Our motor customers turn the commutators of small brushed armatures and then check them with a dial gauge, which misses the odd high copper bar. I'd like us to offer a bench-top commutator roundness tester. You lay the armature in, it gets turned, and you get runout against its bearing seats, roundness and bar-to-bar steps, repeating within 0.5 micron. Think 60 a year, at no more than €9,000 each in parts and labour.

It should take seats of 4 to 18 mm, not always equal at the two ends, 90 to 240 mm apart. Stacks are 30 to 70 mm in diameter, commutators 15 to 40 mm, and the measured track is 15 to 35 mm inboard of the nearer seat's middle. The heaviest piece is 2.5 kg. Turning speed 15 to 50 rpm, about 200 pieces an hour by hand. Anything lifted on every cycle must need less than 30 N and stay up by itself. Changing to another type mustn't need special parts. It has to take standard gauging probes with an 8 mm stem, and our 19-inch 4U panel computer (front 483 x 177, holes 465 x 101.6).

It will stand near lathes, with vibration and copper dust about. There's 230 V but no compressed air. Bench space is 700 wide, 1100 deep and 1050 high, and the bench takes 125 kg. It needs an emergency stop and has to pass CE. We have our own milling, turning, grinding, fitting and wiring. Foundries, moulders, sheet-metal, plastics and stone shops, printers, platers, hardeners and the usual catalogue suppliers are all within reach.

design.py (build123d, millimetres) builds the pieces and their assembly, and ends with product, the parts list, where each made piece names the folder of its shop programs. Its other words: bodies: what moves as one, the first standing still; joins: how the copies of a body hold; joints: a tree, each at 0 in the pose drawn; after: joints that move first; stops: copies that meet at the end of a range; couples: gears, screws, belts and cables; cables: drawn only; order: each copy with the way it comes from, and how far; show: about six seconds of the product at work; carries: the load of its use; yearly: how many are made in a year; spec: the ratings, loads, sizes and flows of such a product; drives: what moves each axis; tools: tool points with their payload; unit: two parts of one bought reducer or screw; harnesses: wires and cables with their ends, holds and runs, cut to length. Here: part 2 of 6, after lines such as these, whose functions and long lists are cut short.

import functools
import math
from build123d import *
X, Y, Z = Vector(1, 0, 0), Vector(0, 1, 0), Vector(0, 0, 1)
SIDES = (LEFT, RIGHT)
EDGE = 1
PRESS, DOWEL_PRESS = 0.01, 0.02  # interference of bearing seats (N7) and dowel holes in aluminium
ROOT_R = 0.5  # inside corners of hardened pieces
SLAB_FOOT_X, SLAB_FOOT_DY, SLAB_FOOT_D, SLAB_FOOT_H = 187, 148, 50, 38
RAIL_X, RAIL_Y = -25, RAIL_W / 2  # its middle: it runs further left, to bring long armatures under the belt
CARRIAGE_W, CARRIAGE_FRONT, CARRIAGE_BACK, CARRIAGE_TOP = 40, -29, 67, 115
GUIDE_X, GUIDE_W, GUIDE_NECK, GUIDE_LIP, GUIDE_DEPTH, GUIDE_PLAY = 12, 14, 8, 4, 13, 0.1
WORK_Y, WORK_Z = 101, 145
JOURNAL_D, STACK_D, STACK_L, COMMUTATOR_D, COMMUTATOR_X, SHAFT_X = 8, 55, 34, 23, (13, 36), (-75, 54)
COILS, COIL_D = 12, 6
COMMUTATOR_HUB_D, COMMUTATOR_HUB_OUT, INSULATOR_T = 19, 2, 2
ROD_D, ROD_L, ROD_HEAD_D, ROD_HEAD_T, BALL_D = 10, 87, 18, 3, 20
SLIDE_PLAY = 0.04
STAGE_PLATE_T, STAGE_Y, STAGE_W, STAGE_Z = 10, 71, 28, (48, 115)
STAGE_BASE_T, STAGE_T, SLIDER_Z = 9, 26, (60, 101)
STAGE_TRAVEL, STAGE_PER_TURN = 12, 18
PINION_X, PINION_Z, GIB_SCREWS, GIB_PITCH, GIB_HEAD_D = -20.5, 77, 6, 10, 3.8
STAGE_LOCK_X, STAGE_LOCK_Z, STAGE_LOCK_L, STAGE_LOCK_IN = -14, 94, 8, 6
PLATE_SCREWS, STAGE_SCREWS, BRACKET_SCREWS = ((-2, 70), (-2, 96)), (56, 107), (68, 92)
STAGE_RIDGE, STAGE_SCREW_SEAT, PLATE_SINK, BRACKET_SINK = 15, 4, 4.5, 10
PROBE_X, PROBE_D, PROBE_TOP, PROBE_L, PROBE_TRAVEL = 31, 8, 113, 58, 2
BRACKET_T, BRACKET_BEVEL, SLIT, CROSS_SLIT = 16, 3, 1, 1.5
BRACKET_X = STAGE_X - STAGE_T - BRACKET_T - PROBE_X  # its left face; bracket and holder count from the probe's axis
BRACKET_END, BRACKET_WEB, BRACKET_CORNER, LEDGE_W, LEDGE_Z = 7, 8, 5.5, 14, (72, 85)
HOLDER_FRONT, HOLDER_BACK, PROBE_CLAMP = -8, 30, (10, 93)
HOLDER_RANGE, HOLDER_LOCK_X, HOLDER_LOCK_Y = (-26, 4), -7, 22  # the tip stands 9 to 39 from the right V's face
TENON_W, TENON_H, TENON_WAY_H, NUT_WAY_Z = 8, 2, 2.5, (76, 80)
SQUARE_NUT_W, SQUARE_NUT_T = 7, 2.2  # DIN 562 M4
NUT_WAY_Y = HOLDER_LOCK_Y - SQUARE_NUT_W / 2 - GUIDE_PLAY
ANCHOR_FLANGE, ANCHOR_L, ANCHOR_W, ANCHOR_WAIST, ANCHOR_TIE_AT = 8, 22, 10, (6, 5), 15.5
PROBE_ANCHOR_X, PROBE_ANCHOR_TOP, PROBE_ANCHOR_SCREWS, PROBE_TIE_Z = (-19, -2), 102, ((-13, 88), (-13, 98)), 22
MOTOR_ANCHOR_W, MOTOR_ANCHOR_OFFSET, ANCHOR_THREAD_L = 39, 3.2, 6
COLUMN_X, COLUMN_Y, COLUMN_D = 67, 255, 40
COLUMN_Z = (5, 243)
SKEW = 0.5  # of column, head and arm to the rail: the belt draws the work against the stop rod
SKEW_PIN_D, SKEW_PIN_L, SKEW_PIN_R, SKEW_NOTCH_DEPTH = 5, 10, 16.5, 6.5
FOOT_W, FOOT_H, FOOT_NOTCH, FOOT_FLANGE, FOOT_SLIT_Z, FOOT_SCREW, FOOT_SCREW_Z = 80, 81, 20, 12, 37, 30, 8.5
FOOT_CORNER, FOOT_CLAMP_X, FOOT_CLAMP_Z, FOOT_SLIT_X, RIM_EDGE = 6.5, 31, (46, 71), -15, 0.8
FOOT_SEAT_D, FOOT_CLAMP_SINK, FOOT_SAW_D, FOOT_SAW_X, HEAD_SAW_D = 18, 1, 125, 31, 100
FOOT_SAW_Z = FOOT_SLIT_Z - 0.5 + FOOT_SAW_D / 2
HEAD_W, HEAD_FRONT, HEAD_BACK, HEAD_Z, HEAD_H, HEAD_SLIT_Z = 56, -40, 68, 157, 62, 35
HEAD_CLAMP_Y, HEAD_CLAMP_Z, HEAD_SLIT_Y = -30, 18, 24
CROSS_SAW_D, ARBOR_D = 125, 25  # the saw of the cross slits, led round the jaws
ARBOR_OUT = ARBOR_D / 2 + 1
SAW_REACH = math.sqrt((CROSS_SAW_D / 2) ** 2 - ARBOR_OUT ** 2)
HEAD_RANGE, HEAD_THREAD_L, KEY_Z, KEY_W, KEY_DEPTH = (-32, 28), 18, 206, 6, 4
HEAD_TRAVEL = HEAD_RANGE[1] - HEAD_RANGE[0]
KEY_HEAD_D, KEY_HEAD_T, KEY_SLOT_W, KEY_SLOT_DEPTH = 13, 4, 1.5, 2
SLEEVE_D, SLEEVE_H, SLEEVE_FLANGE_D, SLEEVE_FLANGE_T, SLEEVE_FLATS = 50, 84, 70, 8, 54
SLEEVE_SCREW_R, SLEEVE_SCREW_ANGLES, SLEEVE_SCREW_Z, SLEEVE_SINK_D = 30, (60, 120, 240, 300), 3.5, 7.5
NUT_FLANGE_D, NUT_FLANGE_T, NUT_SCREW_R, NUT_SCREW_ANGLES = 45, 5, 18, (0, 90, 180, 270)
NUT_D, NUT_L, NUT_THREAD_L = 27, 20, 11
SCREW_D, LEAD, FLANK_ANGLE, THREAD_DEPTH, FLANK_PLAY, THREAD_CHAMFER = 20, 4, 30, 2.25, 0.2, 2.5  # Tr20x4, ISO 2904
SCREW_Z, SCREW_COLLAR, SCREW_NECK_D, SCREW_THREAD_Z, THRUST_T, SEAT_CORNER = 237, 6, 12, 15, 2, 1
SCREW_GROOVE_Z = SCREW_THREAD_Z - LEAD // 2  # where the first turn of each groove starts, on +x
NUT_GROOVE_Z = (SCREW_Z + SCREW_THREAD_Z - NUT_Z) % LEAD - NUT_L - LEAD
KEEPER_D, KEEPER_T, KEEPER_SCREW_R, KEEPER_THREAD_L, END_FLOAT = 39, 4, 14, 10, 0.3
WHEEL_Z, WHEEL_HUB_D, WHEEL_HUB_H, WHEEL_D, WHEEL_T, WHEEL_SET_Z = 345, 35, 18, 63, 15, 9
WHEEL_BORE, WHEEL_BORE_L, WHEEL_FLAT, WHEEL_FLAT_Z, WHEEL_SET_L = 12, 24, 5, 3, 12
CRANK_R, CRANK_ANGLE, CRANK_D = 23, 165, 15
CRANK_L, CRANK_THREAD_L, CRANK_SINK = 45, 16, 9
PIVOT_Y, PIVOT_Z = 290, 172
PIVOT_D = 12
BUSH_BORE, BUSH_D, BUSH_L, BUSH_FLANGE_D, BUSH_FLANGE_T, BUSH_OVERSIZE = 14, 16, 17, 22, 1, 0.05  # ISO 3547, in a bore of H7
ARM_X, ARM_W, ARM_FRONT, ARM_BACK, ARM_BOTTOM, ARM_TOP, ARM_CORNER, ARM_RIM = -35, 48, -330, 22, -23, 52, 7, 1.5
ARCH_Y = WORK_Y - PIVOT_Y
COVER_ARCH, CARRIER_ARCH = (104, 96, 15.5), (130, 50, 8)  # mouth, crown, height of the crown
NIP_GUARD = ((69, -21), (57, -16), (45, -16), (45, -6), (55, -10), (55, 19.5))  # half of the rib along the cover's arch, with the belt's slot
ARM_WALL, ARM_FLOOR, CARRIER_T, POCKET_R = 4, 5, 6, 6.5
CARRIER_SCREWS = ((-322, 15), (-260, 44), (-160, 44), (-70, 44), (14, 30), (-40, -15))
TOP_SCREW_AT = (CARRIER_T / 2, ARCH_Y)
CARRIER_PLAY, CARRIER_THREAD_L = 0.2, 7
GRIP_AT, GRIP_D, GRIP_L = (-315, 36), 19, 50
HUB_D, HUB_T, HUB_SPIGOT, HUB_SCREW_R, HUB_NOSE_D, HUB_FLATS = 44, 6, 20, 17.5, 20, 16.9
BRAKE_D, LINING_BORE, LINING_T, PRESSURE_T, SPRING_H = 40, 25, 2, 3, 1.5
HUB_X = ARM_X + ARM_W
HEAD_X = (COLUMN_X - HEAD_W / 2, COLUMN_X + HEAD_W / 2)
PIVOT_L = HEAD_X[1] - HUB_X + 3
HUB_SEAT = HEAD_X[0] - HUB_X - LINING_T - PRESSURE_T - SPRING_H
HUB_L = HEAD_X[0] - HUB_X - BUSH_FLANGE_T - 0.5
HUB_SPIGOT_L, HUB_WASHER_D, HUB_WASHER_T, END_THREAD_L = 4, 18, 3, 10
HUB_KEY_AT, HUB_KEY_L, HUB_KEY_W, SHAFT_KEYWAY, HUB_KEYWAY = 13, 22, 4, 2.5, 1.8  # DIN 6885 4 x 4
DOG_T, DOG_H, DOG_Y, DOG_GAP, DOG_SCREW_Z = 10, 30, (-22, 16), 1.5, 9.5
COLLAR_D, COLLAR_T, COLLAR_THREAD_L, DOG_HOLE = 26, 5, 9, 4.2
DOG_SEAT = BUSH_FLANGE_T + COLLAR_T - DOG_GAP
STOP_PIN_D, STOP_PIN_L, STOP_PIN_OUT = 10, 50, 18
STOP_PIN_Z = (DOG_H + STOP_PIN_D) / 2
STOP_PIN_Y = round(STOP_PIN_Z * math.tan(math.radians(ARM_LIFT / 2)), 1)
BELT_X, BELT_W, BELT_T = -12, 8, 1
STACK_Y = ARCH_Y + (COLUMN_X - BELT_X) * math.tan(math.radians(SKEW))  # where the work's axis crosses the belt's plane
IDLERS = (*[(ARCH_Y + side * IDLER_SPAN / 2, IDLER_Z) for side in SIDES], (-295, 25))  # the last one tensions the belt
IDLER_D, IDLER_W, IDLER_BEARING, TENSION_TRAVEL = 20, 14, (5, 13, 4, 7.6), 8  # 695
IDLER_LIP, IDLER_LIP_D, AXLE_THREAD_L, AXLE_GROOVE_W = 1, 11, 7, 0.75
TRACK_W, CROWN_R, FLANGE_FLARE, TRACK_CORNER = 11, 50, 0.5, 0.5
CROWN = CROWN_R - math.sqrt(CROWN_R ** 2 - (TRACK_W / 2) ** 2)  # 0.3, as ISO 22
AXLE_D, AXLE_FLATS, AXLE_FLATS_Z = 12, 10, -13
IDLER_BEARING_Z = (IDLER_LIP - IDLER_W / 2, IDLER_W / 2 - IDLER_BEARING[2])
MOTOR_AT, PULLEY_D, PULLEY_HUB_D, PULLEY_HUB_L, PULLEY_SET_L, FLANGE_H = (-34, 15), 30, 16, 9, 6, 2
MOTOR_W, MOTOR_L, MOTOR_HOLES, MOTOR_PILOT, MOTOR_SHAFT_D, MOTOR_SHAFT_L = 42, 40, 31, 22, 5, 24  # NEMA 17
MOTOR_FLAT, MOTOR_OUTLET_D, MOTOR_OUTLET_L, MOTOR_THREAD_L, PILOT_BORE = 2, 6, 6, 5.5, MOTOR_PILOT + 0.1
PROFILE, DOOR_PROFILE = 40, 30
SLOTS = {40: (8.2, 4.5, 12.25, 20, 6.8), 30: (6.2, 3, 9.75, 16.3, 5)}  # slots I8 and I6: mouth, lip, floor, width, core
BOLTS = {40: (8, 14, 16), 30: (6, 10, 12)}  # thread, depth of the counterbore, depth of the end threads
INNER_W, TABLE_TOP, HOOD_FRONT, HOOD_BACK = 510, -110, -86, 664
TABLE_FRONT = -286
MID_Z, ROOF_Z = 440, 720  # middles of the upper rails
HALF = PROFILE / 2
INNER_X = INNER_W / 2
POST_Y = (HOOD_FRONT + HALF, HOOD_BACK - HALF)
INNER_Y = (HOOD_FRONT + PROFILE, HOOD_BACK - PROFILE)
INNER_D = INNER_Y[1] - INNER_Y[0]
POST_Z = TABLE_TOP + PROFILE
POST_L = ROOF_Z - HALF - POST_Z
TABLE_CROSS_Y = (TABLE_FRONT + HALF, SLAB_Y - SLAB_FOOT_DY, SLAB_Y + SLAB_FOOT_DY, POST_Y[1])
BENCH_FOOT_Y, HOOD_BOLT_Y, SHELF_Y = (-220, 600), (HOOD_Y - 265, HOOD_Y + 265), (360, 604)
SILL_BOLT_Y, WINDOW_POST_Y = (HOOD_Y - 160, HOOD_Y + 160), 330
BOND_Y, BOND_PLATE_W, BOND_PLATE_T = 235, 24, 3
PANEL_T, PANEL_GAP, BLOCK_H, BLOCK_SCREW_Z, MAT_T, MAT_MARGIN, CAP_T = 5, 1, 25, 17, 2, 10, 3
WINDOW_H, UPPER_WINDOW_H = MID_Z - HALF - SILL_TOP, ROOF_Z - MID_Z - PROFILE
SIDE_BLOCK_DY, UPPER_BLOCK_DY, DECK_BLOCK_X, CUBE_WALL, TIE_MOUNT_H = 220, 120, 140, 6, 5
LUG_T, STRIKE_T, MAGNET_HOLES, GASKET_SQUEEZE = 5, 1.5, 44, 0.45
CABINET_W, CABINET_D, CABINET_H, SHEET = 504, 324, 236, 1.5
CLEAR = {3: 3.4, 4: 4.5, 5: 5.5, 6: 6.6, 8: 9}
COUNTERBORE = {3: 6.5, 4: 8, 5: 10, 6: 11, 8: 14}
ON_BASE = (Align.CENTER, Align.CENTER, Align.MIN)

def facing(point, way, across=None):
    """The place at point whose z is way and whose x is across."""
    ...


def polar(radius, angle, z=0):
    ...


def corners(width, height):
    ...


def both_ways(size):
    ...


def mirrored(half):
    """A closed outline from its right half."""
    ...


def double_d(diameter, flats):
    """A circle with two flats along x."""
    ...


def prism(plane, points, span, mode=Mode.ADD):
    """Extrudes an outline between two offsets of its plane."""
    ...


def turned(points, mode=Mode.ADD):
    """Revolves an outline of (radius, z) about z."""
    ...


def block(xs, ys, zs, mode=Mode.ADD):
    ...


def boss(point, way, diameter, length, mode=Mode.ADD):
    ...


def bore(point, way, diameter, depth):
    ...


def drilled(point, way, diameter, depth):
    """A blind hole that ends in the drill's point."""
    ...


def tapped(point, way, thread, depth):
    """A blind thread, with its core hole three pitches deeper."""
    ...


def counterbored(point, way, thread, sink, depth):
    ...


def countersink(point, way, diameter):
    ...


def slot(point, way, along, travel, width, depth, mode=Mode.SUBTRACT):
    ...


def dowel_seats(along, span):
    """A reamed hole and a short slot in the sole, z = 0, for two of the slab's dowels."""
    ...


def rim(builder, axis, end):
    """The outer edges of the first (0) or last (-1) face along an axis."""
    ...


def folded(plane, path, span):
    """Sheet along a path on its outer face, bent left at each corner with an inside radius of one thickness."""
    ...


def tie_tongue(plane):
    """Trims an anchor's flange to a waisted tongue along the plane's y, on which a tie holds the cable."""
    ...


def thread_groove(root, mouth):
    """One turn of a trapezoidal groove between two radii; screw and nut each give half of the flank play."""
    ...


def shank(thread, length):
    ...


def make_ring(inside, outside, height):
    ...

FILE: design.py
def make_ball_knob():
    """Ball knob on an M5 stud; the origin is the stud's tip."""
    with BuildPart() as knob:
        with Locations((0, 0, 16)):
            Sphere(BALL_D / 2)
        split(bisect_by=Plane.XY.offset(8))
        turned([(0, 0), (1.9, 0), (2.5, 0.6), (2.5, 8), (0, 8)])
    return knob.part


# ---------------------------------------------------------------- probe and its stage

def make_stage_plate():
    with BuildPart() as plate:
        block((0, STAGE_PLATE_T), (-STAGE_W / 2, RAIL_Y + CARRIAGE_BACK - STAGE_Y), STAGE_Z)
        chamfer(plate.edges().filter_by(Axis.X), EDGE)
        for y, z in PLATE_SCREWS:
            counterbored((0, y, z), X, 4, PLATE_SINK, STAGE_PLATE_T)
        for z in STAGE_SCREWS:
            bore((0, 0, z), X, 4, STAGE_PLATE_T)
    return plate.part


def stage_dovetail(play):
    return [(-u, v) for v, u in mirrored([(5.5 + play, STAGE_BASE_T), (8 + play, 12.5), (8 + play, STAGE_RIDGE + play)])]


def make_stage_base():
    with BuildPart() as base:
        block((-STAGE_BASE_T, 0), both_ways(STAGE_W), STAGE_Z)
        prism(Plane.XY, stage_dovetail(0), STAGE_Z)
        slot((-STAGE_RIDGE, 0, PINION_Z), X, Z, 2 * STAGE_TRAVEL, 3.1, 3)
        boss((-2, STAGE_W / 2 - 2, STAGE_Z[1]), Z, 3.5, 2)  # head of the gib's end screw
        chamfer(rim(base, Axis.Z, -1), 0.5)
        with BuildSketch(Plane.XZ.offset(STAGE_W / 2)):  # sunk heads of the gib screws
            with Locations((-STAGE_BASE_T / 2, sum(STAGE_Z) / 2)), GridLocations(0, GIB_PITCH, 1, GIB_SCREWS):
                Circle(GIB_HEAD_D / 2 + 0.4)
                Circle(GIB_HEAD_D / 2, mode=Mode.SUBTRACT)
                RegularPolygon(0.9, 6)
        extrude(amount=-EDGE, mode=Mode.SUBTRACT)
        for z in STAGE_SCREWS:
            counterbored((-STAGE_RIDGE, 0, z), X, 4, STAGE_RIDGE - STAGE_SCREW_SEAT, STAGE_RIDGE)
    return base.part


def make_stage_slider():
    with BuildPart() as slider:
        block((-STAGE_T, -STAGE_BASE_T - 0.05), both_ways(STAGE_W), SLIDER_Z)
        prism(Plane.XY, stage_dovetail(0.05), SLIDER_Z, Mode.SUBTRACT)
        boss((-STAGE_RIDGE - 1, 0, PINION_Z), X, 3, 3.5)
        bore((PINION_X, -STAGE_W / 2, PINION_Z), Y, 6.1, STAGE_W - 4)
        bore((PINION_X, -5.1, PINION_Z), Y, 8.1, 10.2)
        bore((STAGE_LOCK_X, -STAGE_W / 2, STAGE_LOCK_Z), Y, 4, STAGE_LOCK_IN)  # the lock faces the user and takes the jack screws' key
        for z in BRACKET_SCREWS:
            bore((-STAGE_T, 0, z), X, 4, 8)
    return slider.part


def make_stage_knob():
    """Knob and pinion; the origin is the middle of the pinion."""
    collar = STAGE_W / 2 + 0.05
    with BuildPart() as knob:
        turned([(0, -9.95), (3, -9.95), (3, -5), (4, -5), (4, 5), (3, 5), (3, collar), (5, collar), (5, collar + 2), (3, collar + 2),
                (3, 22), (7, 22), (8, 23), (8, 31), (7, 32), (0, 32)])
    return knob.part


def along_ledge(width):
    """The span in y of a strip on the ledge's middle line."""
    return [HOLDER_LOCK_Y + y for y in both_ways(width)]


def make_probe_bracket():
    """Reaches from the slider round the probe to a grooved ledge, on which the holder slides along the work."""
    face, web, stage_y = BRACKET_X + BRACKET_T, BRACKET_X + BRACKET_WEB, STAGE_Y - WORK_Y
    (front, back), (near, far) = (stage_y + y for y in both_ways(STAGE_W)), along_ledge(LEDGE_W)
    with BuildPart() as bracket:
        prism(Plane.XY, [(BRACKET_X, front), (face, front), (face, back), (web, back), (web, near), (BRACKET_END, near), (BRACKET_END, far), (BRACKET_X, far)], LEDGE_Z)
        fillet(bracket.edges().filter_by(Axis.Z).group_by(Axis.X)[1], BRACKET_CORNER)
        block((BRACKET_X, face), (front, back), SLIDER_Z)
        chamfer(rim(bracket, Axis.Z, -1).sort_by(Axis.X)[0], BRACKET_BEVEL)
        block((BRACKET_X, BRACKET_END), along_ledge(TENON_W), (LEDGE_Z[1] - TENON_WAY_H, LEDGE_Z[1]), Mode.SUBTRACT)
        block((BRACKET_X, BRACKET_END), (NUT_WAY_Y, far), NUT_WAY_Z, Mode.SUBTRACT)  # here the square nut can neither turn nor drop
        # The lock screw meets the ends of this slot
        slot((HOLDER_LOCK_X + sum(HOLDER_RANGE) / 2, HOLDER_LOCK_Y, NUT_WAY_Z[1]), Z, X, HOLDER_RANGE[1] - HOLDER_RANGE[0] + 4 - CLEAR[4], CLEAR[4], LEDGE_Z[1] - NUT_WAY_Z[1])
        for z in BRACKET_SCREWS:
            counterbored((BRACKET_X, stage_y, z), X, 4, BRACKET_SINK, BRACKET_T)
    return bracket.part


def make_probe_holder():
    """Clamps the probe's stem; its tenon runs in the bracket's groove, and one screw from above locks it there."""
    sole, top = LEDGE_Z[1], SLIDER_Z[1]
    with BuildPart() as holder:
        block((BRACKET_X, BRACKET_END), (HOLDER_FRONT, HOLDER_BACK), (sole, top))
        chamfer(rim(holder, Axis.Z, -1).sort_by(Axis.X)[0], BRACKET_BEVEL)
        block((BRACKET_X, BRACKET_END), along_ledge(TENON_W - GUIDE_PLAY), (sole - TENON_H, sole))
        bore((0, 0, top), -Z, PROBE_D, top - sole)  # 8 H7 for the probe's stem
        countersink((0, 0, top), -Z, PROBE_D + 1)
        bore((HOLDER_LOCK_X, HOLDER_LOCK_Y, top), -Z, CLEAR[4], top - sole + TENON_H)
        block(both_ways(SLIT), (0, HOLDER_BACK), SLIDER_Z, Mode.SUBTRACT)
        counterbored((BRACKET_X, *PROBE_CLAMP), X, 4, BRACKET_SINK, -BRACKET_X)  # the key comes from the open side; 0.3 N m at most
        bore((0, *PROBE_CLAMP), X, 4, BRACKET_END)
        for x, z in PROBE_ANCHOR_SCREWS:
            tapped((x, HOLDER_BACK, z), -Y, 3, ANCHOR_THREAD_L)
    return holder.part


def make_square_nut():
    with BuildPart() as nut:
        Box(SQUARE_NUT_W, SQUARE_NUT_W, SQUARE_NUT_T, align=ON_BASE)
        bore((0, 0, 0), Z, 4, SQUARE_NUT_T)
    return nut.part


PROBE_ANCHOR_FOLD = (Plane.XY, [*[(x, HOLDER_BACK) for x in PROBE_ANCHOR_X], (PROBE_ANCHOR_X[1], HOLDER_BACK + ANCHOR_L)],
                     (PROBE_TIE_Z - ANCHOR_W / 2, PROBE_ANCHOR_TOP))


def make_probe_anchor():
    """An angle on the holder's back. It moves with the probe and takes every pull on the cable."""
    with BuildPart() as anchor:
        folded(*PROBE_ANCHOR_FOLD)
        tie_tongue(Plane(origin=(PROBE_ANCHOR_X[1], HOLDER_BACK, PROBE_TIE_Z), x_dir=Z, z_dir=-X))
        for x, z in PROBE_ANCHOR_SCREWS:
            bore((x, HOLDER_BACK, z), Y, CLEAR[3], SHEET)
    return anchor.part


def make_probe_body():
    """8 h6 stem with its cable sleeve; the origin is the top of the stem."""
    radius = PROBE_D / 2
    with BuildPart() as body:
        turned([(0, -PROBE_L - 5), (2.2, -PROBE_L - 5), (3, -PROBE_L), (radius, -PROBE_L), (radius, 0), (0, 0)])
        bore((0, 0, 0), -Z, 4.06, 24)
        bore((0, 0, PROBE_TRAVEL - 8), -Z, 6, 2 + 2 * PROBE_TRAVEL)
    return body.part


def make_probe_plunger():
    """Spindle with its bellows and a broad M2.5 tip that rides over the slots."""
    tip = WORK_Z - COMMUTATOR_D / 2 - PROBE_TOP
    folds = [(3.7 if k % 2 else 2.8, 2.5 + 1.25 * k) for k in range(9)]
    with BuildPart() as plunger:
        turned([(0, -20), (2, -20), (2, -10), (2.8, -10), (2.8, -8), (2, -8), (2, 2.5), *folds, (2.8, 14.5), (2, 15.5), (2, tip), (0, tip)])
        fillet(rim(plunger, Axis.Z, -1), 1)
    return plunger.part


# ---------------------------------------------------------------- sample armature, along z from the stack's commutator end

def slotted_stack(diameter, span):
    with BuildSketch(Plane.XY.offset(span[0]), mode=Mode.PRIVATE) as lamination:
        Circle(diameter / 2)
        Circle(JOURNAL_D / 2, mode=Mode.SUBTRACT)
        with PolarLocations(STACK_D / 2, COILS, 180 / COILS):
            Rectangle(8, 2.2, mode=Mode.SUBTRACT)
    extrude(lamination.sketch, span[1] - span[0], dir=Z)


def make_armature_shaft():
    with BuildPart() as shaft:
        boss((0, 0, SHAFT_X[0]), Z, JOURNAL_D, SHAFT_X[1] - SHAFT_X[0])
        chamfer(shaft.edges().filter_by(GeomType.CIRCLE), EDGE)
    return shaft.part


def make_armature_stack():
    with BuildPart() as stack:
        slotted_stack(STACK_D, (-STACK_L, 0))
    return stack.part


@functools.cache
def make_armature_insulator():
    with BuildPart() as insulator:
        slotted_stack(STACK_D - 0.5, (0, INSULATOR_T))
    return insulator.part


@functools.cache
def make_armature_winding():
    """The end turns of the lapped coils."""
    height = COMMUTATOR_X[0] - INSULATOR_T
    with BuildPart() as coil:
        with BuildLine() as path:
            ThreePointArc(polar(21, 12, -4), polar(17, 45, 7), polar(11, 90, 6))
        with BuildSketch(Plane(path.line @ 0, z_dir=path.line % 0)):
            Circle(COIL_D / 2)
        sweep()
    with BuildPart() as winding:
        turned([(JOURNAL_D / 2, 0), (20, 0), (18, 4), (14, 8), (9, height), (JOURNAL_D / 2, height)])
        with PolarLocations(0, COILS):
            add(coil.part)
        split(bisect_by=Plane.XY)
    return winding.part


def make_commutator_hub():
    """The moulded core that holds the bars and insulates them from the shaft."""
    return make_ring(JOURNAL_D, COMMUTATOR_HUB_D, COMMUTATOR_X[1] - COMMUTATOR_X[0] + COMMUTATOR_HUB_OUT)


def make_armature_commutator():
    start, end = COMMUTATOR_X
    radius, hub = COMMUTATOR_D / 2, COMMUTATOR_HUB_D / 2
    with BuildPart() as commutator:
        turned([(hub, start), (radius + 1, start), (radius + 1, start + 3), (radius, start + 4), (radius, end), (hub, end)])
        with BuildSketch(Plane.XY.offset(start)):
            with PolarLocations(radius + 0.5, 2 * COILS, 90 / COILS):
                Rectangle(3, 0.5)
        extrude(amount=end - start, mode=Mode.SUBTRACT)
    return commutator.part


# ---------------------------------------------------------------- column

FOOT_SAW_PATH = [(x, y) for y, x in mirrored([(FOOT_W / 2 + ARBOR_OUT, x) for x in (FOOT_SLIT_X + SAW_REACH, FOOT_W / 2 + ARBOR_OUT)])]
HEAD_SAW_PATH = mirrored([(HEAD_W / 2 + ARBOR_OUT, y) for y in (HEAD_SLIT_Y - SAW_REACH, HEAD_FRONT - ARBOR_OUT)])


def cross_slit(path, z):
    """Frees a clamp's jaws from the rest of its block."""
    stations = [Vector(x, y, z - CROSS_SLIT / 2) for x, y in path]
    for start, end in zip(stations, stations[1:]):
        slot((start + end) / 2, Z, end - start, (end - start).length, CROSS_SAW_D, CROSS_SLIT)


def make_column_foot():
    """Its upper half is slit as a clamp. Two dowels hold it square to the rail, and a pin in the floor of its bore sets the column's skew."""
    inner = FOOT_W / 2 - FOOT_NOTCH
    with BuildPart() as foot:
        block(both_ways(FOOT_W), both_ways(FOOT_W), (0, FOOT_FLANGE))
        chamfer(foot.edges().filter_by(Axis.Z), 1.5)
        with BuildSketch() as cross:
            Rectangle(FOOT_W, 2 * inner)
            Rectangle(2 * inner, FOOT_W)
            fillet(cross.vertices().sort_by_distance((0, 0))[:4], FOOT_CORNER)
            chamfer(cross.vertices().sort_by_distance((0, 0))[-8:], EDGE)
        extrude(amount=FOOT_H)
        chamfer(rim(foot, Axis.Z, -1), RIM_EDGE)
        bore((0, 0, COLUMN_Z[0]), Z, COLUMN_D, FOOT_H)
        bore((0, 0, 0), Z, FOOT_SEAT_D, FOOT_H)
        bore(polar(-SKEW_PIN_R, SKEW), Z, SKEW_PIN_D - DOWEL_PRESS, COLUMN_Z[0])
        dowel_seats(Y, 2 * FOOT_SCREW)
        countersink((0, 0, FOOT_H), -Z, COLUMN_D + 2 * EDGE)
        cross_slit(FOOT_SAW_PATH, FOOT_SLIT_Z)
        bore((FOOT_SAW_X, -SLIT / 2, FOOT_SAW_Z), Y, FOOT_SAW_D, SLIT)  # the saw runs out in the far wall
        for z in FOOT_CLAMP_Z:
            drilled((FOOT_CLAMP_X, inner, z), -Y, CLEAR[8], inner)
            bore((FOOT_CLAMP_X, inner - FOOT_CLAMP_SINK, z), Y, COUNTERBORE[8], FOOT_NOTCH)
            bore((FOOT_CLAMP_X, 0, z), -Y, 8, inner)
        for x, y in corners(2 * FOOT_SCREW, 2 * FOOT_SCREW):
            counterbored((x, y, FOOT_H), -Z, 8, FOOT_H - FOOT_SCREW_Z, FOOT_H)
    return foot.part


def make_column():
    length = COLUMN_Z[1] - COLUMN_Z[0]
    with BuildPart() as column:
        boss((0, 0, 0), Z, COLUMN_D - SLIDE_PLAY, length)
        chamfer(column.edges().filter_by(GeomType.CIRCLE), EDGE)
        bore((0, 0, length), -Z, SCREW_D + 0.2, SCREW_COLLAR + THRUST_T)
        fillet(column.edges(Select.LAST).sort_by(Axis.Z)[0], SEAT_CORNER)
        slot((-COLUMN_D / 2, 0, KEY_Z + sum(HEAD_RANGE) / 2 - COLUMN_Z[0]), X, Z, HEAD_TRAVEL, KEY_W, KEY_DEPTH)
        fillet(column.faces().filter_by(Axis.X)[0].edges(), ROOT_R)
        slot((-COLUMN_D / 2, 0, 0), X, Z, 2 * (SKEW_PIN_L - COLUMN_Z[0]), SKEW_PIN_D + SLIDE_PLAY, SKEW_NOTCH_DEPTH)  # for the dowel, in line with the keyway
        for y in both_ways(2 * KEEPER_SCREW_R):
            tapped((0, y, length), -Z, 4, KEEPER_THREAD_L)
    return column.part


def make_column_head():
    """Slides on the column and carries the arm's pivot; its lower half is slit as a clamp."""
    half = HEAD_W / 2
    pivot_y, pivot_z = PIVOT_Y - COLUMN_Y, PIVOT_Z - HEAD_Z
    with BuildPart() as head:
        block(both_ways(HEAD_W), (HEAD_FRONT, HEAD_BACK), (0, HEAD_H))
        chamfer(head.edges().filter_by(Axis.Z), 2)
        chamfer(rim(head, Axis.Z, 0) + rim(head, Axis.Z, -1), RIM_EDGE)
        bore((0, 0, 0), Z, COLUMN_D, HEAD_H)
        countersink((0, 0, 0), Z, COLUMN_D + 2 * EDGE)
        cross_slit(HEAD_SAW_PATH, HEAD_SLIT_Z)
        block(both_ways(SLIT), (HEAD_FRONT, 0), (0, HEAD_SLIT_Z), Mode.SUBTRACT)
        drilled((half, HEAD_CLAMP_Y, HEAD_CLAMP_Z), -X, CLEAR[8], half)
        tapped((0, HEAD_CLAMP_Y, HEAD_CLAMP_Z), -X, 8, HEAD_THREAD_L)
        bore((half, pivot_y, pivot_z), -X, BUSH_D, HEAD_W)
        for side in SIDES:
            countersink((side * half, pivot_y, pivot_z), -side * X, BUSH_D + 2 * EDGE)
        pin = (half, pivot_y + STOP_PIN_Y, pivot_z + STOP_PIN_Z)
        drilled(pin, -X, STOP_PIN_D - 0.2, STOP_PIN_L - STOP_PIN_OUT + 2)
        bore(pin, -X, STOP_PIN_D - DOWEL_PRESS, STOP_PIN_L - STOP_PIN_OUT)
        bore((0, 0, KEY_Z - HEAD_Z), -X, 8, half)
        for angle in SLEEVE_SCREW_ANGLES:
            tapped(polar(SLEEVE_SCREW_R, angle, HEAD_H), -Z, 4, 10)
    return head.part


def make_key_screw():
    """M8 screw whose plain dog runs in the column's keyway."""
    wall, dog, head = (HEAD_W - COLUMN_D) / 2, (KEY_W - 0.06) / 2, KEY_HEAD_D / 2
    tip = -wall - KEY_DEPTH + 0.5
    with BuildPart() as screw:
        turned([(0, tip), (dog - 0.3, tip), (dog, tip + 0.3), (dog, 0.5 - wall), (3.2, 0.5 - wall), (4, 1.3 - wall), (4, -2), (3.1, -2), (3.1, 0),
                (head, 0), (head, KEY_HEAD_T - 0.5), (head - 0.5, KEY_HEAD_T), (0, KEY_HEAD_T)])
        block(both_ways(KEY_HEAD_D), both_ways(KEY_SLOT_W), (KEY_HEAD_T - KEY_SLOT_DEPTH, KEY_HEAD_T), Mode.SUBTRACT)
    return screw.part


def make_thrust_washer():
    with BuildPart() as washer:
        add(make_ring(6, SCREW_D, THRUST_T))
        chamfer(rim(washer, Axis.Z, 0), SEAT_CORNER)
    return washer.part


def make_screw_blank():
    """Collar, neck, plain shank and the handwheel's journal with its flat."""
    radius, neck, shoulder = SCREW_D / 2, SCREW_NECK_D / 2, WHEEL_Z - SCREW_Z
    journal, top, collar = (WHEEL_BORE - 0.03) / 2, shoulder + WHEEL_BORE_L - 2, SCREW_COLLAR - END_FLOAT
    with BuildPart() as blank:
        turned([(0, 0), (radius - 0.5, 0), (radius, 0.5), (radius, collar), (neck, collar), (neck, SCREW_THREAD_Z), (radius - THREAD_CHAMFER, SCREW_THREAD_Z),
                (radius, SCREW_THREAD_Z + THREAD_CHAMFER), (radius, shoulder - THREAD_CHAMFER), (radius - THREAD_CHAMFER, shoulder), (journal, shoulder),
                (journal, top - 0.5), (journal - 0.5, top), (0, top)])
        block((WHEEL_FLAT, radius), both_ways(WHEEL_BORE), (shoulder + WHEEL_FLAT_Z, top), Mode.SUBTRACT)
    return blank.part


def make_height_screw():
    with BuildPart() as screw:
        add(make_screw_blank())
        groove = thread_groove(SCREW_D / 2 - THREAD_DEPTH, SCREW_D / 2 + 0.5)
        for z in range(SCREW_GROOVE_Z, WHEEL_Z - SCREW_Z + 2, LEAD):
            add(Pos(0, 0, z) * groove, mode=Mode.SUBTRACT)
    return screw.part


def make_screw_keeper():
    """Forks over the height screw's neck and holds its collar in the column."""
    with BuildPart() as keeper:
        boss((0, 0, 0), Z, KEEPER_D, KEEPER_T)
        slot((KEEPER_D / 2, 0, 0), Z, X, KEEPER_D, SCREW_NECK_D + 0.5, KEEPER_T)
        for y in both_ways(2 * KEEPER_SCREW_R):
            bore((0, y, 0), Z, CLEAR[4], KEEPER_T)
    return keeper.part


def make_sleeve():
    radius, flange, room = SLEEVE_D / 2, SLEEVE_FLANGE_D / 2, COLUMN_D / 2 + 0.5
    with BuildPart() as sleeve:
        turned([(room, 0), (flange, 0), (flange, SLEEVE_FLANGE_T - EDGE), (flange - EDGE, SLEEVE_FLANGE_T), (radius, SLEEVE_FLANGE_T), (radius, SLEEVE_H - EDGE),
                (radius - EDGE, SLEEVE_H), (NUT_D / 2, SLEEVE_H), (NUT_D / 2, SLEEVE_H - NUT_L), (room, SLEEVE_H - NUT_L)])
        block(both_ways(SLEEVE_FLATS), both_ways(SLEEVE_FLANGE_D + 2), (0, SLEEVE_H), Mode.INTERSECT)
        for angle in SLEEVE_SCREW_ANGLES:
            bore(polar(SLEEVE_SCREW_R, angle), Z, CLEAR[4], SLEEVE_FLANGE_T)
            bore(polar(SLEEVE_SCREW_R, angle, SLEEVE_SCREW_Z), Z, SLEEVE_SINK_D, SLEEVE_FLANGE_T)
        for angle in NUT_SCREW_ANGLES:
            tapped(polar(NUT_SCREW_R, angle, SLEEVE_H), -Z, 5, NUT_THREAD_L)
    return sleeve.part


def make_nut_blank():
    """Flanged bronze nut; the origin is the underside of its flange."""
    core, body, flange = (SCREW_D - LEAD) / 2, (NUT_D - 0.1) / 2, NUT_FLANGE_D / 2
    with BuildPart() as blank:
        turned([(core, THREAD_CHAMFER - NUT_L), (core + THREAD_CHAMFER, -NUT_L), (body - 0.5, -NUT_L), (body, 0.5 - NUT_L), (body, 0), (flange, 0), (flange, NUT_FLANGE_T - 0.5),
                (flange - 0.5, NUT_FLANGE_T), (core + THREAD_CHAMFER, NUT_FLANGE_T), (core, NUT_FLANGE_T - THREAD_CHAMFER)])
        for angle in NUT_SCREW_ANGLES:
            bore(polar(NUT_SCREW_R, angle), Z, CLEAR[5], NUT_FLANGE_T)
    return blank.part


def make_height_nut():
    core = (SCREW_D - LEAD) / 2
    with BuildPart() as nut:
        add(make_nut_blank())
        groove = thread_groove(core + THREAD_DEPTH, core - 0.5)
        for z in range(NUT_GROOVE_Z, NUT_FLANGE_T + 2, LEAD):
            add(Pos(0, 0, z) * groove, mode=Mode.SUBTRACT)
    return nut.part


def make_handwheel():
    with BuildPart() as wheel:
        boss((0, 0, WHEEL_HUB_H), Z, WHEEL_D, WHEEL_T)
        chamfer(wheel.edges().filter_by(GeomType.CIRCLE), EDGE)
        boss((0, 0, 0), Z, WHEEL_HUB_D, WHEEL_HUB_H)
        chamfer(rim(wheel, Axis.Z, 0), EDGE)
        drilled((0, 0, 0), Z, WHEEL_BORE - 0.2, WHEEL_BORE_L + 1)
        bore((0, 0, 0), Z, WHEEL_BORE, WHEEL_BORE_L)
        bore((0, 0, WHEEL_SET_Z), X, 5, WHEEL_HUB_D / 2)
        counterbored(polar(CRANK_R, CRANK_ANGLE, WHEEL_HUB_H), Z, 5, CRANK_SINK, WHEEL_T)
    return wheel.part


def make_crank_handle():
    with BuildPart() as handle:
        boss((0, 0, 0), Z, CRANK_D, CRANK_L)
        fillet(rim(handle, Axis.Z, -1), 3)
        tapped((0, 0, 0), Z, 5, CRANK_THREAD_L)
    return handle.part


# ---------------------------------------------------------------- pivot

HUB_SCREWS = [tuple(polar(HUB_SCREW_R, 45 + 90 * k))[:2] for k in range(4)]


def make_pivot_shaft():
    """Along z from its arm end; the collar at the far end runs on a bush's flange and carries the stop dog."""
    radius, journal, collar = PIVOT_D / 2, (BUSH_BORE - SLIDE_PLAY) / 2, PIVOT_L + BUSH_FLANGE_T
    shoulder = PIVOT_L - HEAD_X[1] + HUB_X + HUB_L
    with BuildPart() as shaft:
        turned([(0, 0), (radius - 0.5, 0), (radius, 0.5), (radius, shoulder), (journal - 0.2, shoulder), (journal, shoulder + EDGE), (journal, collar),
                (COLLAR_D / 2 - 0.05, collar), (COLLAR_D / 2 - 0.05, collar + COLLAR_T), (0, collar + COLLAR_T)])
        chamfer(rim(shaft, Axis.Z, -1), RIM_EDGE)
        tapped((0, 0, 0), Z, 4, END_THREAD_L)
        tapped((0, 0, collar + COLLAR_T), -Z, 5, COLLAR_THREAD_L)
        slot((radius, 0, HUB_KEY_AT), -X, Z, HUB_KEY_L - HUB_KEY_W, HUB_KEY_W, SHAFT_KEYWAY)
        for x in both_ways(2 * DOG_SCREW_Z):
            bore((x, 0, collar), Z, 4, COLLAR_T)
    return shaft.part


def make_hub_key():
    with BuildPart() as key:
        slot((0, 0, 0), Z, X, HUB_KEY_L - HUB_KEY_W, HUB_KEY_W, HUB_KEY_W, Mode.ADD)
    return key.part


def make_pivot_hub():
    """Along z from the arm's side; its nose carries the friction brake and seats on the shaft's shoulder."""
    end, spigot, nose = -HUB_SPIGOT_L, (HUB_SPIGOT - 0.05) / 2, (HUB_NOSE_D - 0.1) / 2
    with BuildPart() as hub:
        turned([(0, end), (spigot - 0.5, end), (spigot, end + 0.5), (spigot, 0), (HUB_D / 2, 0), (HUB_D / 2, HUB_T - 0.5), (HUB_D / 2 - 0.5, HUB_T), (14, HUB_T), (14, HUB_SEAT),
                (nose, HUB_SEAT), (nose, HUB_L), (0, HUB_L)])
        bore((0, 0, end), Z, PIVOT_D, HUB_L - end)
        block((0, PIVOT_D / 2 + HUB_KEYWAY), both_ways(HUB_KEY_W), (end, HUB_L), Mode.SUBTRACT)
        for side in SIDES:
            block(both_ways(HUB_NOSE_D), (side * HUB_FLATS / 2, side * HUB_NOSE_D / 2), (HUB_SEAT, HUB_L), Mode.SUBTRACT)
        for x, y in HUB_SCREWS:
            bore((x, y, 0), Z, 4, HUB_T)
    return hub.part


@functools.cache
def make_pivot_bush():
    """The origin is the underside of its flange."""
    inside, outside, flange, end = BUSH_BORE / 2, (BUSH_D + BUSH_OVERSIZE) / 2, BUSH_FLANGE_D / 2, BUSH_FLANGE_T - BUSH_L
    with BuildPart() as bush:
        turned([(inside, end), (outside - 0.2, end), (outside, end + 0.6), (outside, 0), (flange, 0), (flange, BUSH_FLANGE_T),
                (inside + EDGE, BUSH_FLANGE_T), (inside, BUSH_FLANGE_T - EDGE)])
    return bush.part


def make_hub_washer():
    return make_ring(CLEAR[4], HUB_WASHER_D, HUB_WASHER_T)


def make_disc_spring():
    """As fitted, 0.8 flatter than free: 950 N, which brakes the arm with over twice the moment of its weight."""
    inner, outer = 10.2, BRAKE_D / 2
    with BuildPart() as spring:
        turned([(inner, 0), (inner + 0.6, 0), (outer, SPRING_H - 1), (outer, SPRING_H), (outer - 0.6, SPRING_H), (inner, 1)])
    return spring.part


def make_pressure_washer():
    with BuildPart() as washer:
        boss((0, 0, 0), Z, BRAKE_D, PRESSURE_T)
        extrude(double_d(HUB_NOSE_D + 0.2, HUB_FLATS + 0.2), PRESSURE_T, mode=Mode.SUBTRACT)
    return washer.part


def make_friction_washer():
    return make_ring(LINING_BORE, BRAKE_D, LINING_T)


def make_stop_dog():
    """Its top meets the stop pin with the arm down, and again with the arm up. Both are hardened: 150 N on the grip put 6 kN on them."""
    with BuildPart() as dog:
        block((0, DOG_T), DOG_Y, both_ways(DOG_H))
        chamfer(dog.edges().filter_by(Axis.X), EDGE)
        bore((0, 0, 0), X, COLLAR_D, DOG_SEAT)
        fillet(dog.edges(Select.LAST).sort_by(Axis.X)[-1], ROOT_R)
        bore((0, 0, 0), X, CLEAR[5], DOG_T)
        for z in both_ways(2 * DOG_SCREW_Z):
            bore((0, 0, z), X, DOG_HOLE, DOG_T)
    return dog.part


def make_dowel(diameter, length):
    with BuildPart() as pin:
        boss((0, 0, 0), Z, diameter, length)
        chamfer(pin.edges().filter_by(GeomType.CIRCLE), diameter / 10)
    return pin.part

# ---------------------------------------------------------------- arm and belt drive

MOTOR_SCREWS = [(MOTOR_AT[0] + y, MOTOR_AT[1] + z) for y, z in corners(MOTOR_HOLES, MOTOR_HOLES)]


def arm_outline(inset=0, corner=ARM_CORNER):
    """The arm seen from the side, drawn in by inset."""
    with BuildSketch(Plane.YZ, mode=Mode.PRIVATE) as side:
        with Locations(((ARM_FRONT + ARM_BACK) / 2, (ARM_BOTTOM + ARM_TOP) / 2)):
            RectangleRounded(ARM_BACK - ARM_FRONT - 2 * inset, ARM_TOP - ARM_BOTTOM - 2 * inset, corner)
    return side.sketch


def arch(mouth, crown, top, corner):
    """The opening over the armature, seen from the side."""
    points = mirrored([(mouth / 2, ARM_BOTTOM - ARM_WALL), (mouth / 2, ARM_BOTTOM), (crown / 2, top)])
    with BuildSketch(Plane.YZ, mode=Mode.PRIVATE) as gap:
        Polygon(*[(ARCH_Y + y, z) for y, z in points], align=None)
        fillet(gap.vertices().group_by(Axis.Y)[-1], corner)
    return gap.sketch


def carrier_bosses():
    """A lobe round each of the carrier's screws, blended into the nearest wall with the cutter's radius."""
    lobe = ARM_WALL
    blend = Vector(math.sqrt((lobe + POCKET_R) ** 2 - (POCKET_R - lobe) ** 2), POCKET_R - lobe)
    meet = blend.normalized() * lobe
    with BuildSketch(mode=Mode.PRIVATE) as one:
        with BuildLine():
            Polyline((-blend.X, -lobe), (-blend.X, -lobe - 1), (blend.X, -lobe - 1), (blend.X, -lobe))
            for side in SIDES:
                TangentArc((side * blend.X, -lobe), (side * meet.X, meet.Y), tangent=(-side, 0))
            ThreePointArc(meet, (0, lobe), (-meet.X, meet.Y))
        make_face()
    with BuildSketch(Plane.YZ.offset(CARRIER_T), mode=Mode.PRIVATE) as lobes:
        for y, z in CARRIER_SCREWS:
            _, turn = min((z - ARM_BOTTOM, 0), (ARM_BACK - y, 90), (ARM_TOP - z, 180), (y - ARM_FRONT, 270))
            with Locations((y, z)):
                add(one.sketch, rotation=turn)
    return lobes.sketch


def make_arm_cover():
    """A tub milled from solid and open to the left. Its arch bares the belt's run over the stack; a rib along it keeps fingers from the idlers' nips."""
    depth = ARM_W - ARM_FLOOR
    with BuildPart() as cover:
        extrude(arm_outline(), ARM_W, dir=X)
        fillet(rim(cover, Axis.X, -1), ARM_RIM)
        fillet(rim(cover, Axis.X, 0), EDGE)
        extrude(arm_outline(ARM_WALL, POCKET_R), depth, dir=X, mode=Mode.SUBTRACT)
        extrude(carrier_bosses(), depth - CARRIER_T, dir=X)
        prism(Plane.YZ, [(ARCH_Y + y, z) for y, z in mirrored(NIP_GUARD)], (CARRIER_T, depth))
        extrude(arch(*COVER_ARCH, POCKET_R), ARM_W, dir=X, mode=Mode.SUBTRACT)
        for y, z in CARRIER_SCREWS:
            tapped((CARRIER_T, y, z), X, 3, CARRIER_THREAD_L)
        bore((*TOP_SCREW_AT, ARM_TOP), -Z, CLEAR[3], ARM_WALL)
        bore((depth, 0, 0), X, HUB_SPIGOT, ARM_FLOOR)
        for y, z in HUB_SCREWS:
            bore((depth, y, z), X, CLEAR[4], ARM_FLOOR)
    return cover.part


def make_pulley_carrier():
    """A screw from above draws its upper edge against the cover's wall."""
    with BuildPart() as carrier:
        extrude(Pos(0, 0, CARRIER_PLAY) * arm_outline(ARM_WALL + CARRIER_PLAY, POCKET_R), CARRIER_T, dir=X)
        extrude(arch(*CARRIER_ARCH, POCKET_R), CARRIER_T, dir=X, mode=Mode.SUBTRACT)
        for y, z in [*CARRIER_SCREWS, *MOTOR_SCREWS]:
            bore((0, y, z), X, CLEAR[3], CARRIER_T)
        bore((0, *MOTOR_AT), X, PILOT_BORE, CARRIER_T)  # NEMA 17 mount
        for y, z in IDLERS[:-1]:
            bore((0, y, z), X, CLEAR[4], CARRIER_T)
        slot((0, *IDLERS[-1]), X, Y, TENSION_TRAVEL, CLEAR[4], CARRIER_T)
        bore((0, *GRIP_AT), X, 6, CARRIER_T)
        tapped((*TOP_SCREW_AT, ARM_TOP - ARM_WALL), -Z, 3, CARRIER_THREAD_L)
    return carrier.part


def make_grip():
    with BuildPart() as grip:
        turned([*shank(6, 8), (3, 0), (GRIP_D / 2 - 0.5, 0), (GRIP_D / 2, GRIP_L), (0, GRIP_L)])
        fillet(rim(grip, Axis.Z, -1), 3)
    return grip.part


def make_motor_case():
    with BuildPart() as case:
        block(both_ways(MOTOR_W), both_ways(MOTOR_W), (-MOTOR_L, 0))
        chamfer(case.edges().filter_by(Axis.Z), 4)
        boss((0, 0, 0), Z, MOTOR_PILOT, 2)
        boss((0, 0, -MOTOR_L), -Z, MOTOR_OUTLET_D, MOTOR_OUTLET_L)
        bore((0, 0, 2), -Z, MOTOR_SHAFT_D + 0.06, 30)
        for x, y in corners(MOTOR_HOLES, MOTOR_HOLES):
            bore((x, y, 0), -Z, 3, MOTOR_THREAD_L)
            bore((x, y, -MOTOR_L), Z, 3, MOTOR_THREAD_L)
    return case.part


MOTOR_ANCHOR_FOLD = (Plane.XZ, [(MOTOR_ANCHOR_OFFSET, ANCHOR_L), (MOTOR_ANCHOR_OFFSET, 0), (MOTOR_ANCHOR_W / 2, 0)], both_ways(MOTOR_ANCHOR_W))


def make_motor_anchor():
    """An angle on the motor's rear face, z = 0. It keeps the cable's weight, bend and twist off the outlet."""
    with BuildPart() as anchor:
        folded(*MOTOR_ANCHOR_FOLD)
        tie_tongue(Plane.YZ.offset(MOTOR_ANCHOR_OFFSET))
        for y in both_ways(MOTOR_HOLES):
            bore((MOTOR_HOLES / 2, y, 0), Z, CLEAR[3], SHEET)
    return anchor.part


def make_motor_shaft():
    with BuildPart() as shaft:
        boss((0, 0, -27), Z, MOTOR_SHAFT_D, 27 + MOTOR_SHAFT_L)
        block((MOTOR_FLAT, MOTOR_SHAFT_D), both_ways(MOTOR_SHAFT_D), (6, MOTOR_SHAFT_L), Mode.SUBTRACT)
    return shaft.part


def wheel_section(diameter):
    """The crown centres the belt; the flared flanges only keep it on while it is fitted."""
    radius, half, track = diameter / 2, IDLER_W / 2, TRACK_W / 2
    side = [(radius - CROWN, track), (radius + FLANGE_H, track + FLANGE_FLARE), (radius + FLANGE_H, half), (0, half)]
    with BuildSketch(Plane.XZ, mode=Mode.PRIVATE) as section:
        with BuildLine():
            Polyline(*side, *[(r, -z) for r, z in reversed(side)])
            ThreePointArc((radius - CROWN, -track), (radius, 0), side[0])
        make_face()
        fillet(section.vertices().group_by(Axis.X)[1], TRACK_CORNER)
    return section.sketch


def make_drive_pulley():
    hub = -IDLER_W / 2 - PULLEY_HUB_L
    with BuildPart() as pulley:
        revolve(wheel_section(PULLEY_D), Axis.Z)
        boss((0, 0, hub), Z, PULLEY_HUB_D, PULLEY_HUB_L)
        bore((0, 0, hub), Z, MOTOR_SHAFT_D, PULLEY_HUB_L + IDLER_W)
        countersink((0, 0, hub), Z, MOTOR_SHAFT_D + 1)
        bore((0, 0, hub + PULLEY_HUB_L / 2), X, 4, PULLEY_HUB_D / 2)
    return pulley.part


@functools.cache
def make_idler():
    """Both bearings are pressed into one bore with retaining compound, down to its lip."""
    seat, half, lip = (IDLER_BEARING[1] - PRESS) / 2, IDLER_W / 2, IDLER_LIP_D / 2
    with BuildPart() as idler:
        revolve(wheel_section(IDLER_D), Axis.Z)
        turned([(0, half), (seat + 0.3, half), (seat, half - 0.5), (seat, IDLER_BEARING_Z[0]), (lip, IDLER_BEARING_Z[0]), (lip, -half), (0, -half)], Mode.SUBTRACT)
    return idler.part


def make_idler_spacer():
    return make_ring(IDLER_LIP_D, IDLER_BEARING[1] - 0.2, IDLER_BEARING_Z[1] - IDLER_BEARING_Z[0] - IDLER_BEARING[2])


@functools.cache
def make_idler_axle():
    """The origin is in the belt's middle plane; the groove takes a DIN 6799 clip, the flats a spanner."""
    foot, radius, shoulder, end = ARM_X + CARRIER_T - BELT_X, IDLER_BEARING[0] / 2, IDLER_BEARING_Z[0], IDLER_W / 2
    with BuildPart() as axle:
        turned([(0, foot), (AXLE_D / 2, foot), (AXLE_D / 2, shoulder - 2), (3.5, shoulder - 2), (3.5, shoulder), (radius, shoulder), (radius, end), (2, end),
                (2, end + AXLE_GROOVE_W), (radius, end + AXLE_GROOVE_W), (radius, end + 2), (radius - 0.5, end + 2.5), (0, end + 2.5)])
        for side in SIDES:
            block(both_ways(AXLE_D), (side * AXLE_FLATS / 2, side * AXLE_D), (AXLE_FLATS_Z, shoulder), Mode.SUBTRACT)
        tapped((0, 0, foot), Z, 4, AXLE_THREAD_L)
    return axle.part


@functools.cache
def make_e_clip():
    with BuildPart() as clip:
        add(make_ring(4, 9, 0.7))
        block((0, 5), both_ways(3.3), (0, 0.7), Mode.SUBTRACT)
    return clip.part


def belt_loop(out):
    """The area inside the belt, out from its inner face. The armature presses on the outer face of the lower run."""
    idler, stack = IDLER_D / 2 + out, out - BELT_T - STACK_D / 2
    wheels = [(IDLERS[0], idler), ((STACK_Y, WORK_Z - PIVOT_Z), stack), (IDLERS[1], idler), (MOTOR_AT, PULLEY_D / 2 + out), (IDLERS[2], idler)]
    spans = []
    for (a, ra), (b, rb) in zip(wheels, wheels[1:] + wheels[:1]):
        between = Vector(b) - Vector(a)
        normal = polar(1, math.degrees(math.atan2(between.Y, between.X) - math.acos((ra - rb) / between.length)))
        spans.append((Vector(a) + normal * ra, Vector(b) + normal * rb))
    with BuildSketch(Plane.YZ, mode=Mode.PRIVATE) as loop:
        with BuildLine():
            for (start, end), (following, _) in zip(spans, spans[1:] + spans[:1]):
                Line(start, end)
                TangentArc(end, following, tangent=end - start)
        make_face()
    return loop.sketch


def make_belt():
    with BuildPart() as belt:
        extrude(belt_loop(BELT_T), BELT_W / 2, both=True)
        extrude(belt_loop(0), BELT_W / 2, both=True, mode=Mode.SUBTRACT)
    return belt.part


# ---------------------------------------------------------------- table and hood

@functools.cache
def profile_section(size):
    mouth, lip, floor, width, core = SLOTS[size]
    face, root = size / 2, size / 2 - floor
    floor_half = root - 1.75
    groove = mirrored([(floor_half, root), (width / 2, root + width / 2 - floor_half), (width / 2, face - lip), (mouth / 2, face - lip), (mouth / 2, face)])
    with BuildSketch(mode=Mode.PRIVATE) as section:
        RectangleRounded(size, size, size / 10)
        Circle(core / 2, mode=Mode.SUBTRACT)
        with PolarLocations(0, 4):
            Polygon(*groove, align=None, mode=Mode.SUBTRACT)
        if size == PROFILE:
            with GridLocations(30, 30, 2, 2):
                Circle(2.75, mode=Mode.SUBTRACT)
    return section.sketch


def profile(size, length, tapped_ends=False, bolt_holes=()):
    """A length of slotted profile along z. Each bolt hole is its z and the side that is counterbored."""
    thread, sink, depth = BOLTS[size]
    extrude(profile_section(size), length, dir=Z)
    if tapped_ends:
        bore((0, 0, 0), Z, thread, depth)
        bore((0, 0, length), -Z, thread, depth)
    for z, side in bolt_holes:
        counterbored(side * (size / 2) + Z * z, -side, thread, sink, size)


def along_y(x, y, z):
    """Lays a profile rearward; its own y then points down."""
    return facing((x, y, z), Y, X)


def make_table_rail(side):
    with BuildPart() as rail:
        profile(PROFILE, HOOD_BACK - TABLE_FRONT, bolt_holes=[(y - TABLE_FRONT, side * X) for y in TABLE_CROSS_Y])
    return rail.part


@functools.cache
def make_cross_rail():
    with BuildPart() as rail:
        profile(PROFILE, INNER_W, True)
    return rail.part


@functools.cache
def make_slab_rail():
    """The cross rail under two of the slab's feet."""
    with BuildPart() as rail:
        profile(PROFILE, INNER_W, True, [(INNER_X + side * SLAB_FOOT_X, -Y) for side in SIDES])
    return rail.part


@functools.cache
def make_hood_rail():
    with BuildPart() as rail:
        profile(PROFILE, HOOD_BACK - HOOD_FRONT, bolt_holes=[(y - HOOD_FRONT, Y) for y in POST_Y])
        for y in HOOD_BOLT_Y:
            bore((0, HALF, y - HOOD_FRONT), -Y, CLEAR[8], PROFILE)
    return rail.part


@functools.cache
def make_side_sill():
    """Bolted down on the hood rail between the posts; it carries the side window. The hood's bolts pass down through both into the table."""
    with BuildPart() as sill:
        profile(PROFILE, INNER_D, bolt_holes=[(y - INNER_Y[0], -Y) for y in SILL_BOLT_Y + HOOD_BOLT_Y])
    return sill.part


def make_bond_plate():
    """Bridges the sill's slot under the gauge's earth terminal; the serrated nut below it bites through the coat."""
    with BuildPart() as plate:
        with BuildSketch():
            RectangleRounded(BOND_PLATE_W, BOND_PLATE_W, 3)
            Circle(CLEAR[5] / 2, mode=Mode.SUBTRACT)
        extrude(amount=BOND_PLATE_T)
    return plate.part


@functools.cache
def make_front_post():
    with BuildPart() as post:
        profile(PROFILE, POST_L, True, [(MID_Z - POST_Z, -Y)])
    return post.part


def make_rear_post(side):
    with BuildPart() as post:
        profile(PROFILE, POST_L, True, [(MID_Z - POST_Z, Y), (HALF, side * X)])
    return post.part


@functools.cache
def make_middle_rail():
    """The window post's hole is counterbored at both ends, so that the rail fits either side."""
    with BuildPart() as rail:
        profile(PROFILE, INNER_D, True, [*[(y - INNER_Y[0], X) for y in SHELF_Y], *[(WINDOW_POST_Y - INNER_Y[0], side * Y) for side in SIDES]])
    return rail.part


@functools.cache
def make_window_post():
    """Ends the upper window at the cabinet's front. Behind it the side is open: both vents breathe room air, and their mats are changed from outside."""
    with BuildPart() as post:
        profile(PROFILE, UPPER_WINDOW_H, True)
    return post.part


@functools.cache
def make_roof_rail():
    with BuildPart() as rail:
        profile(PROFILE, INNER_D, True, [(WINDOW_POST_Y - INNER_Y[0], -Y)])
    return rail.part


@functools.cache
def make_corner_cube():
    """Three-way connector; the profiles meet its -x, -y and -z faces."""
    with BuildPart() as cube:
        Box(PROFILE, PROFILE, PROFILE)
        fillet(cube.edges(), 3)
        for way in (X, Y, Z):
            bore(way * HALF, -way, CLEAR[8], PROFILE)
            bore(way * HALF, -way, 15, PROFILE - CUBE_WALL)
    return cube.part


@functools.cache
def make_end_cap():
    with BuildPart() as cap:
        with BuildSketch():
            RectangleRounded(PROFILE, PROFILE, PROFILE / 10)
        extrude(amount=CAP_T)
        chamfer(rim(cap, Axis.Z, -1), EDGE)
        boss((0, 0, 0), -Z, SLOTS[PROFILE][4] + 0.08, 9)  # the ribbed peg is driven into the core hole
    return cap.part


@functools.cache
def make_slot_nut(size, thread):
    """Lies along x in a slot whose face is z = 0."""
    mouth, lip, floor, *_ = SLOTS[size]
    neck, wing, bottom = mouth / 2 - 0.2, mouth / 2 + 2.4, 2.75 - floor
    with BuildPart() as nut:
        prism(Plane.YZ, mirrored([(wing - 1.5, bottom), (wing, bottom + 1.5), (wing, -lip), (neck, -lip), (neck, -1)]), both_ways(18))
        bore((0, 0, 0), -Z, thread, floor)
    return nut.part


@functools.cache
def make_hammer_nut():
    """Drops into a slot that runs along x, and turns under its lips."""
    mouth, lip, *_ = SLOTS[PROFILE]
    with BuildPart() as nut:
        boss((0, 0, -1), -Z, mouth - 0.4, lip)
        block(both_ways(mouth - 0.4), both_ways(16), (-lip - 3.5, -lip))
        bore((0, 0, 0), -Z, 5, 2 * lip)
    return nut.part


@functools.cache
def make_panel_block():
    """Screwed to a profile at z = 0; the panel is screwed to its +y face."""
    with BuildPart() as holder:
        block(both_ways(20), (-12, HALF - PANEL_T), (0, BLOCK_H))
        chamfer(rim(holder, Axis.Z, -1), EDGE)
        counterbored((0, 0, BLOCK_H), -Z, 5, BLOCK_H - LUG_T, BLOCK_H)
        bore((0, HALF - PANEL_T, BLOCK_SCREW_Z), -Y, 5, PROFILE)
    return holder.part
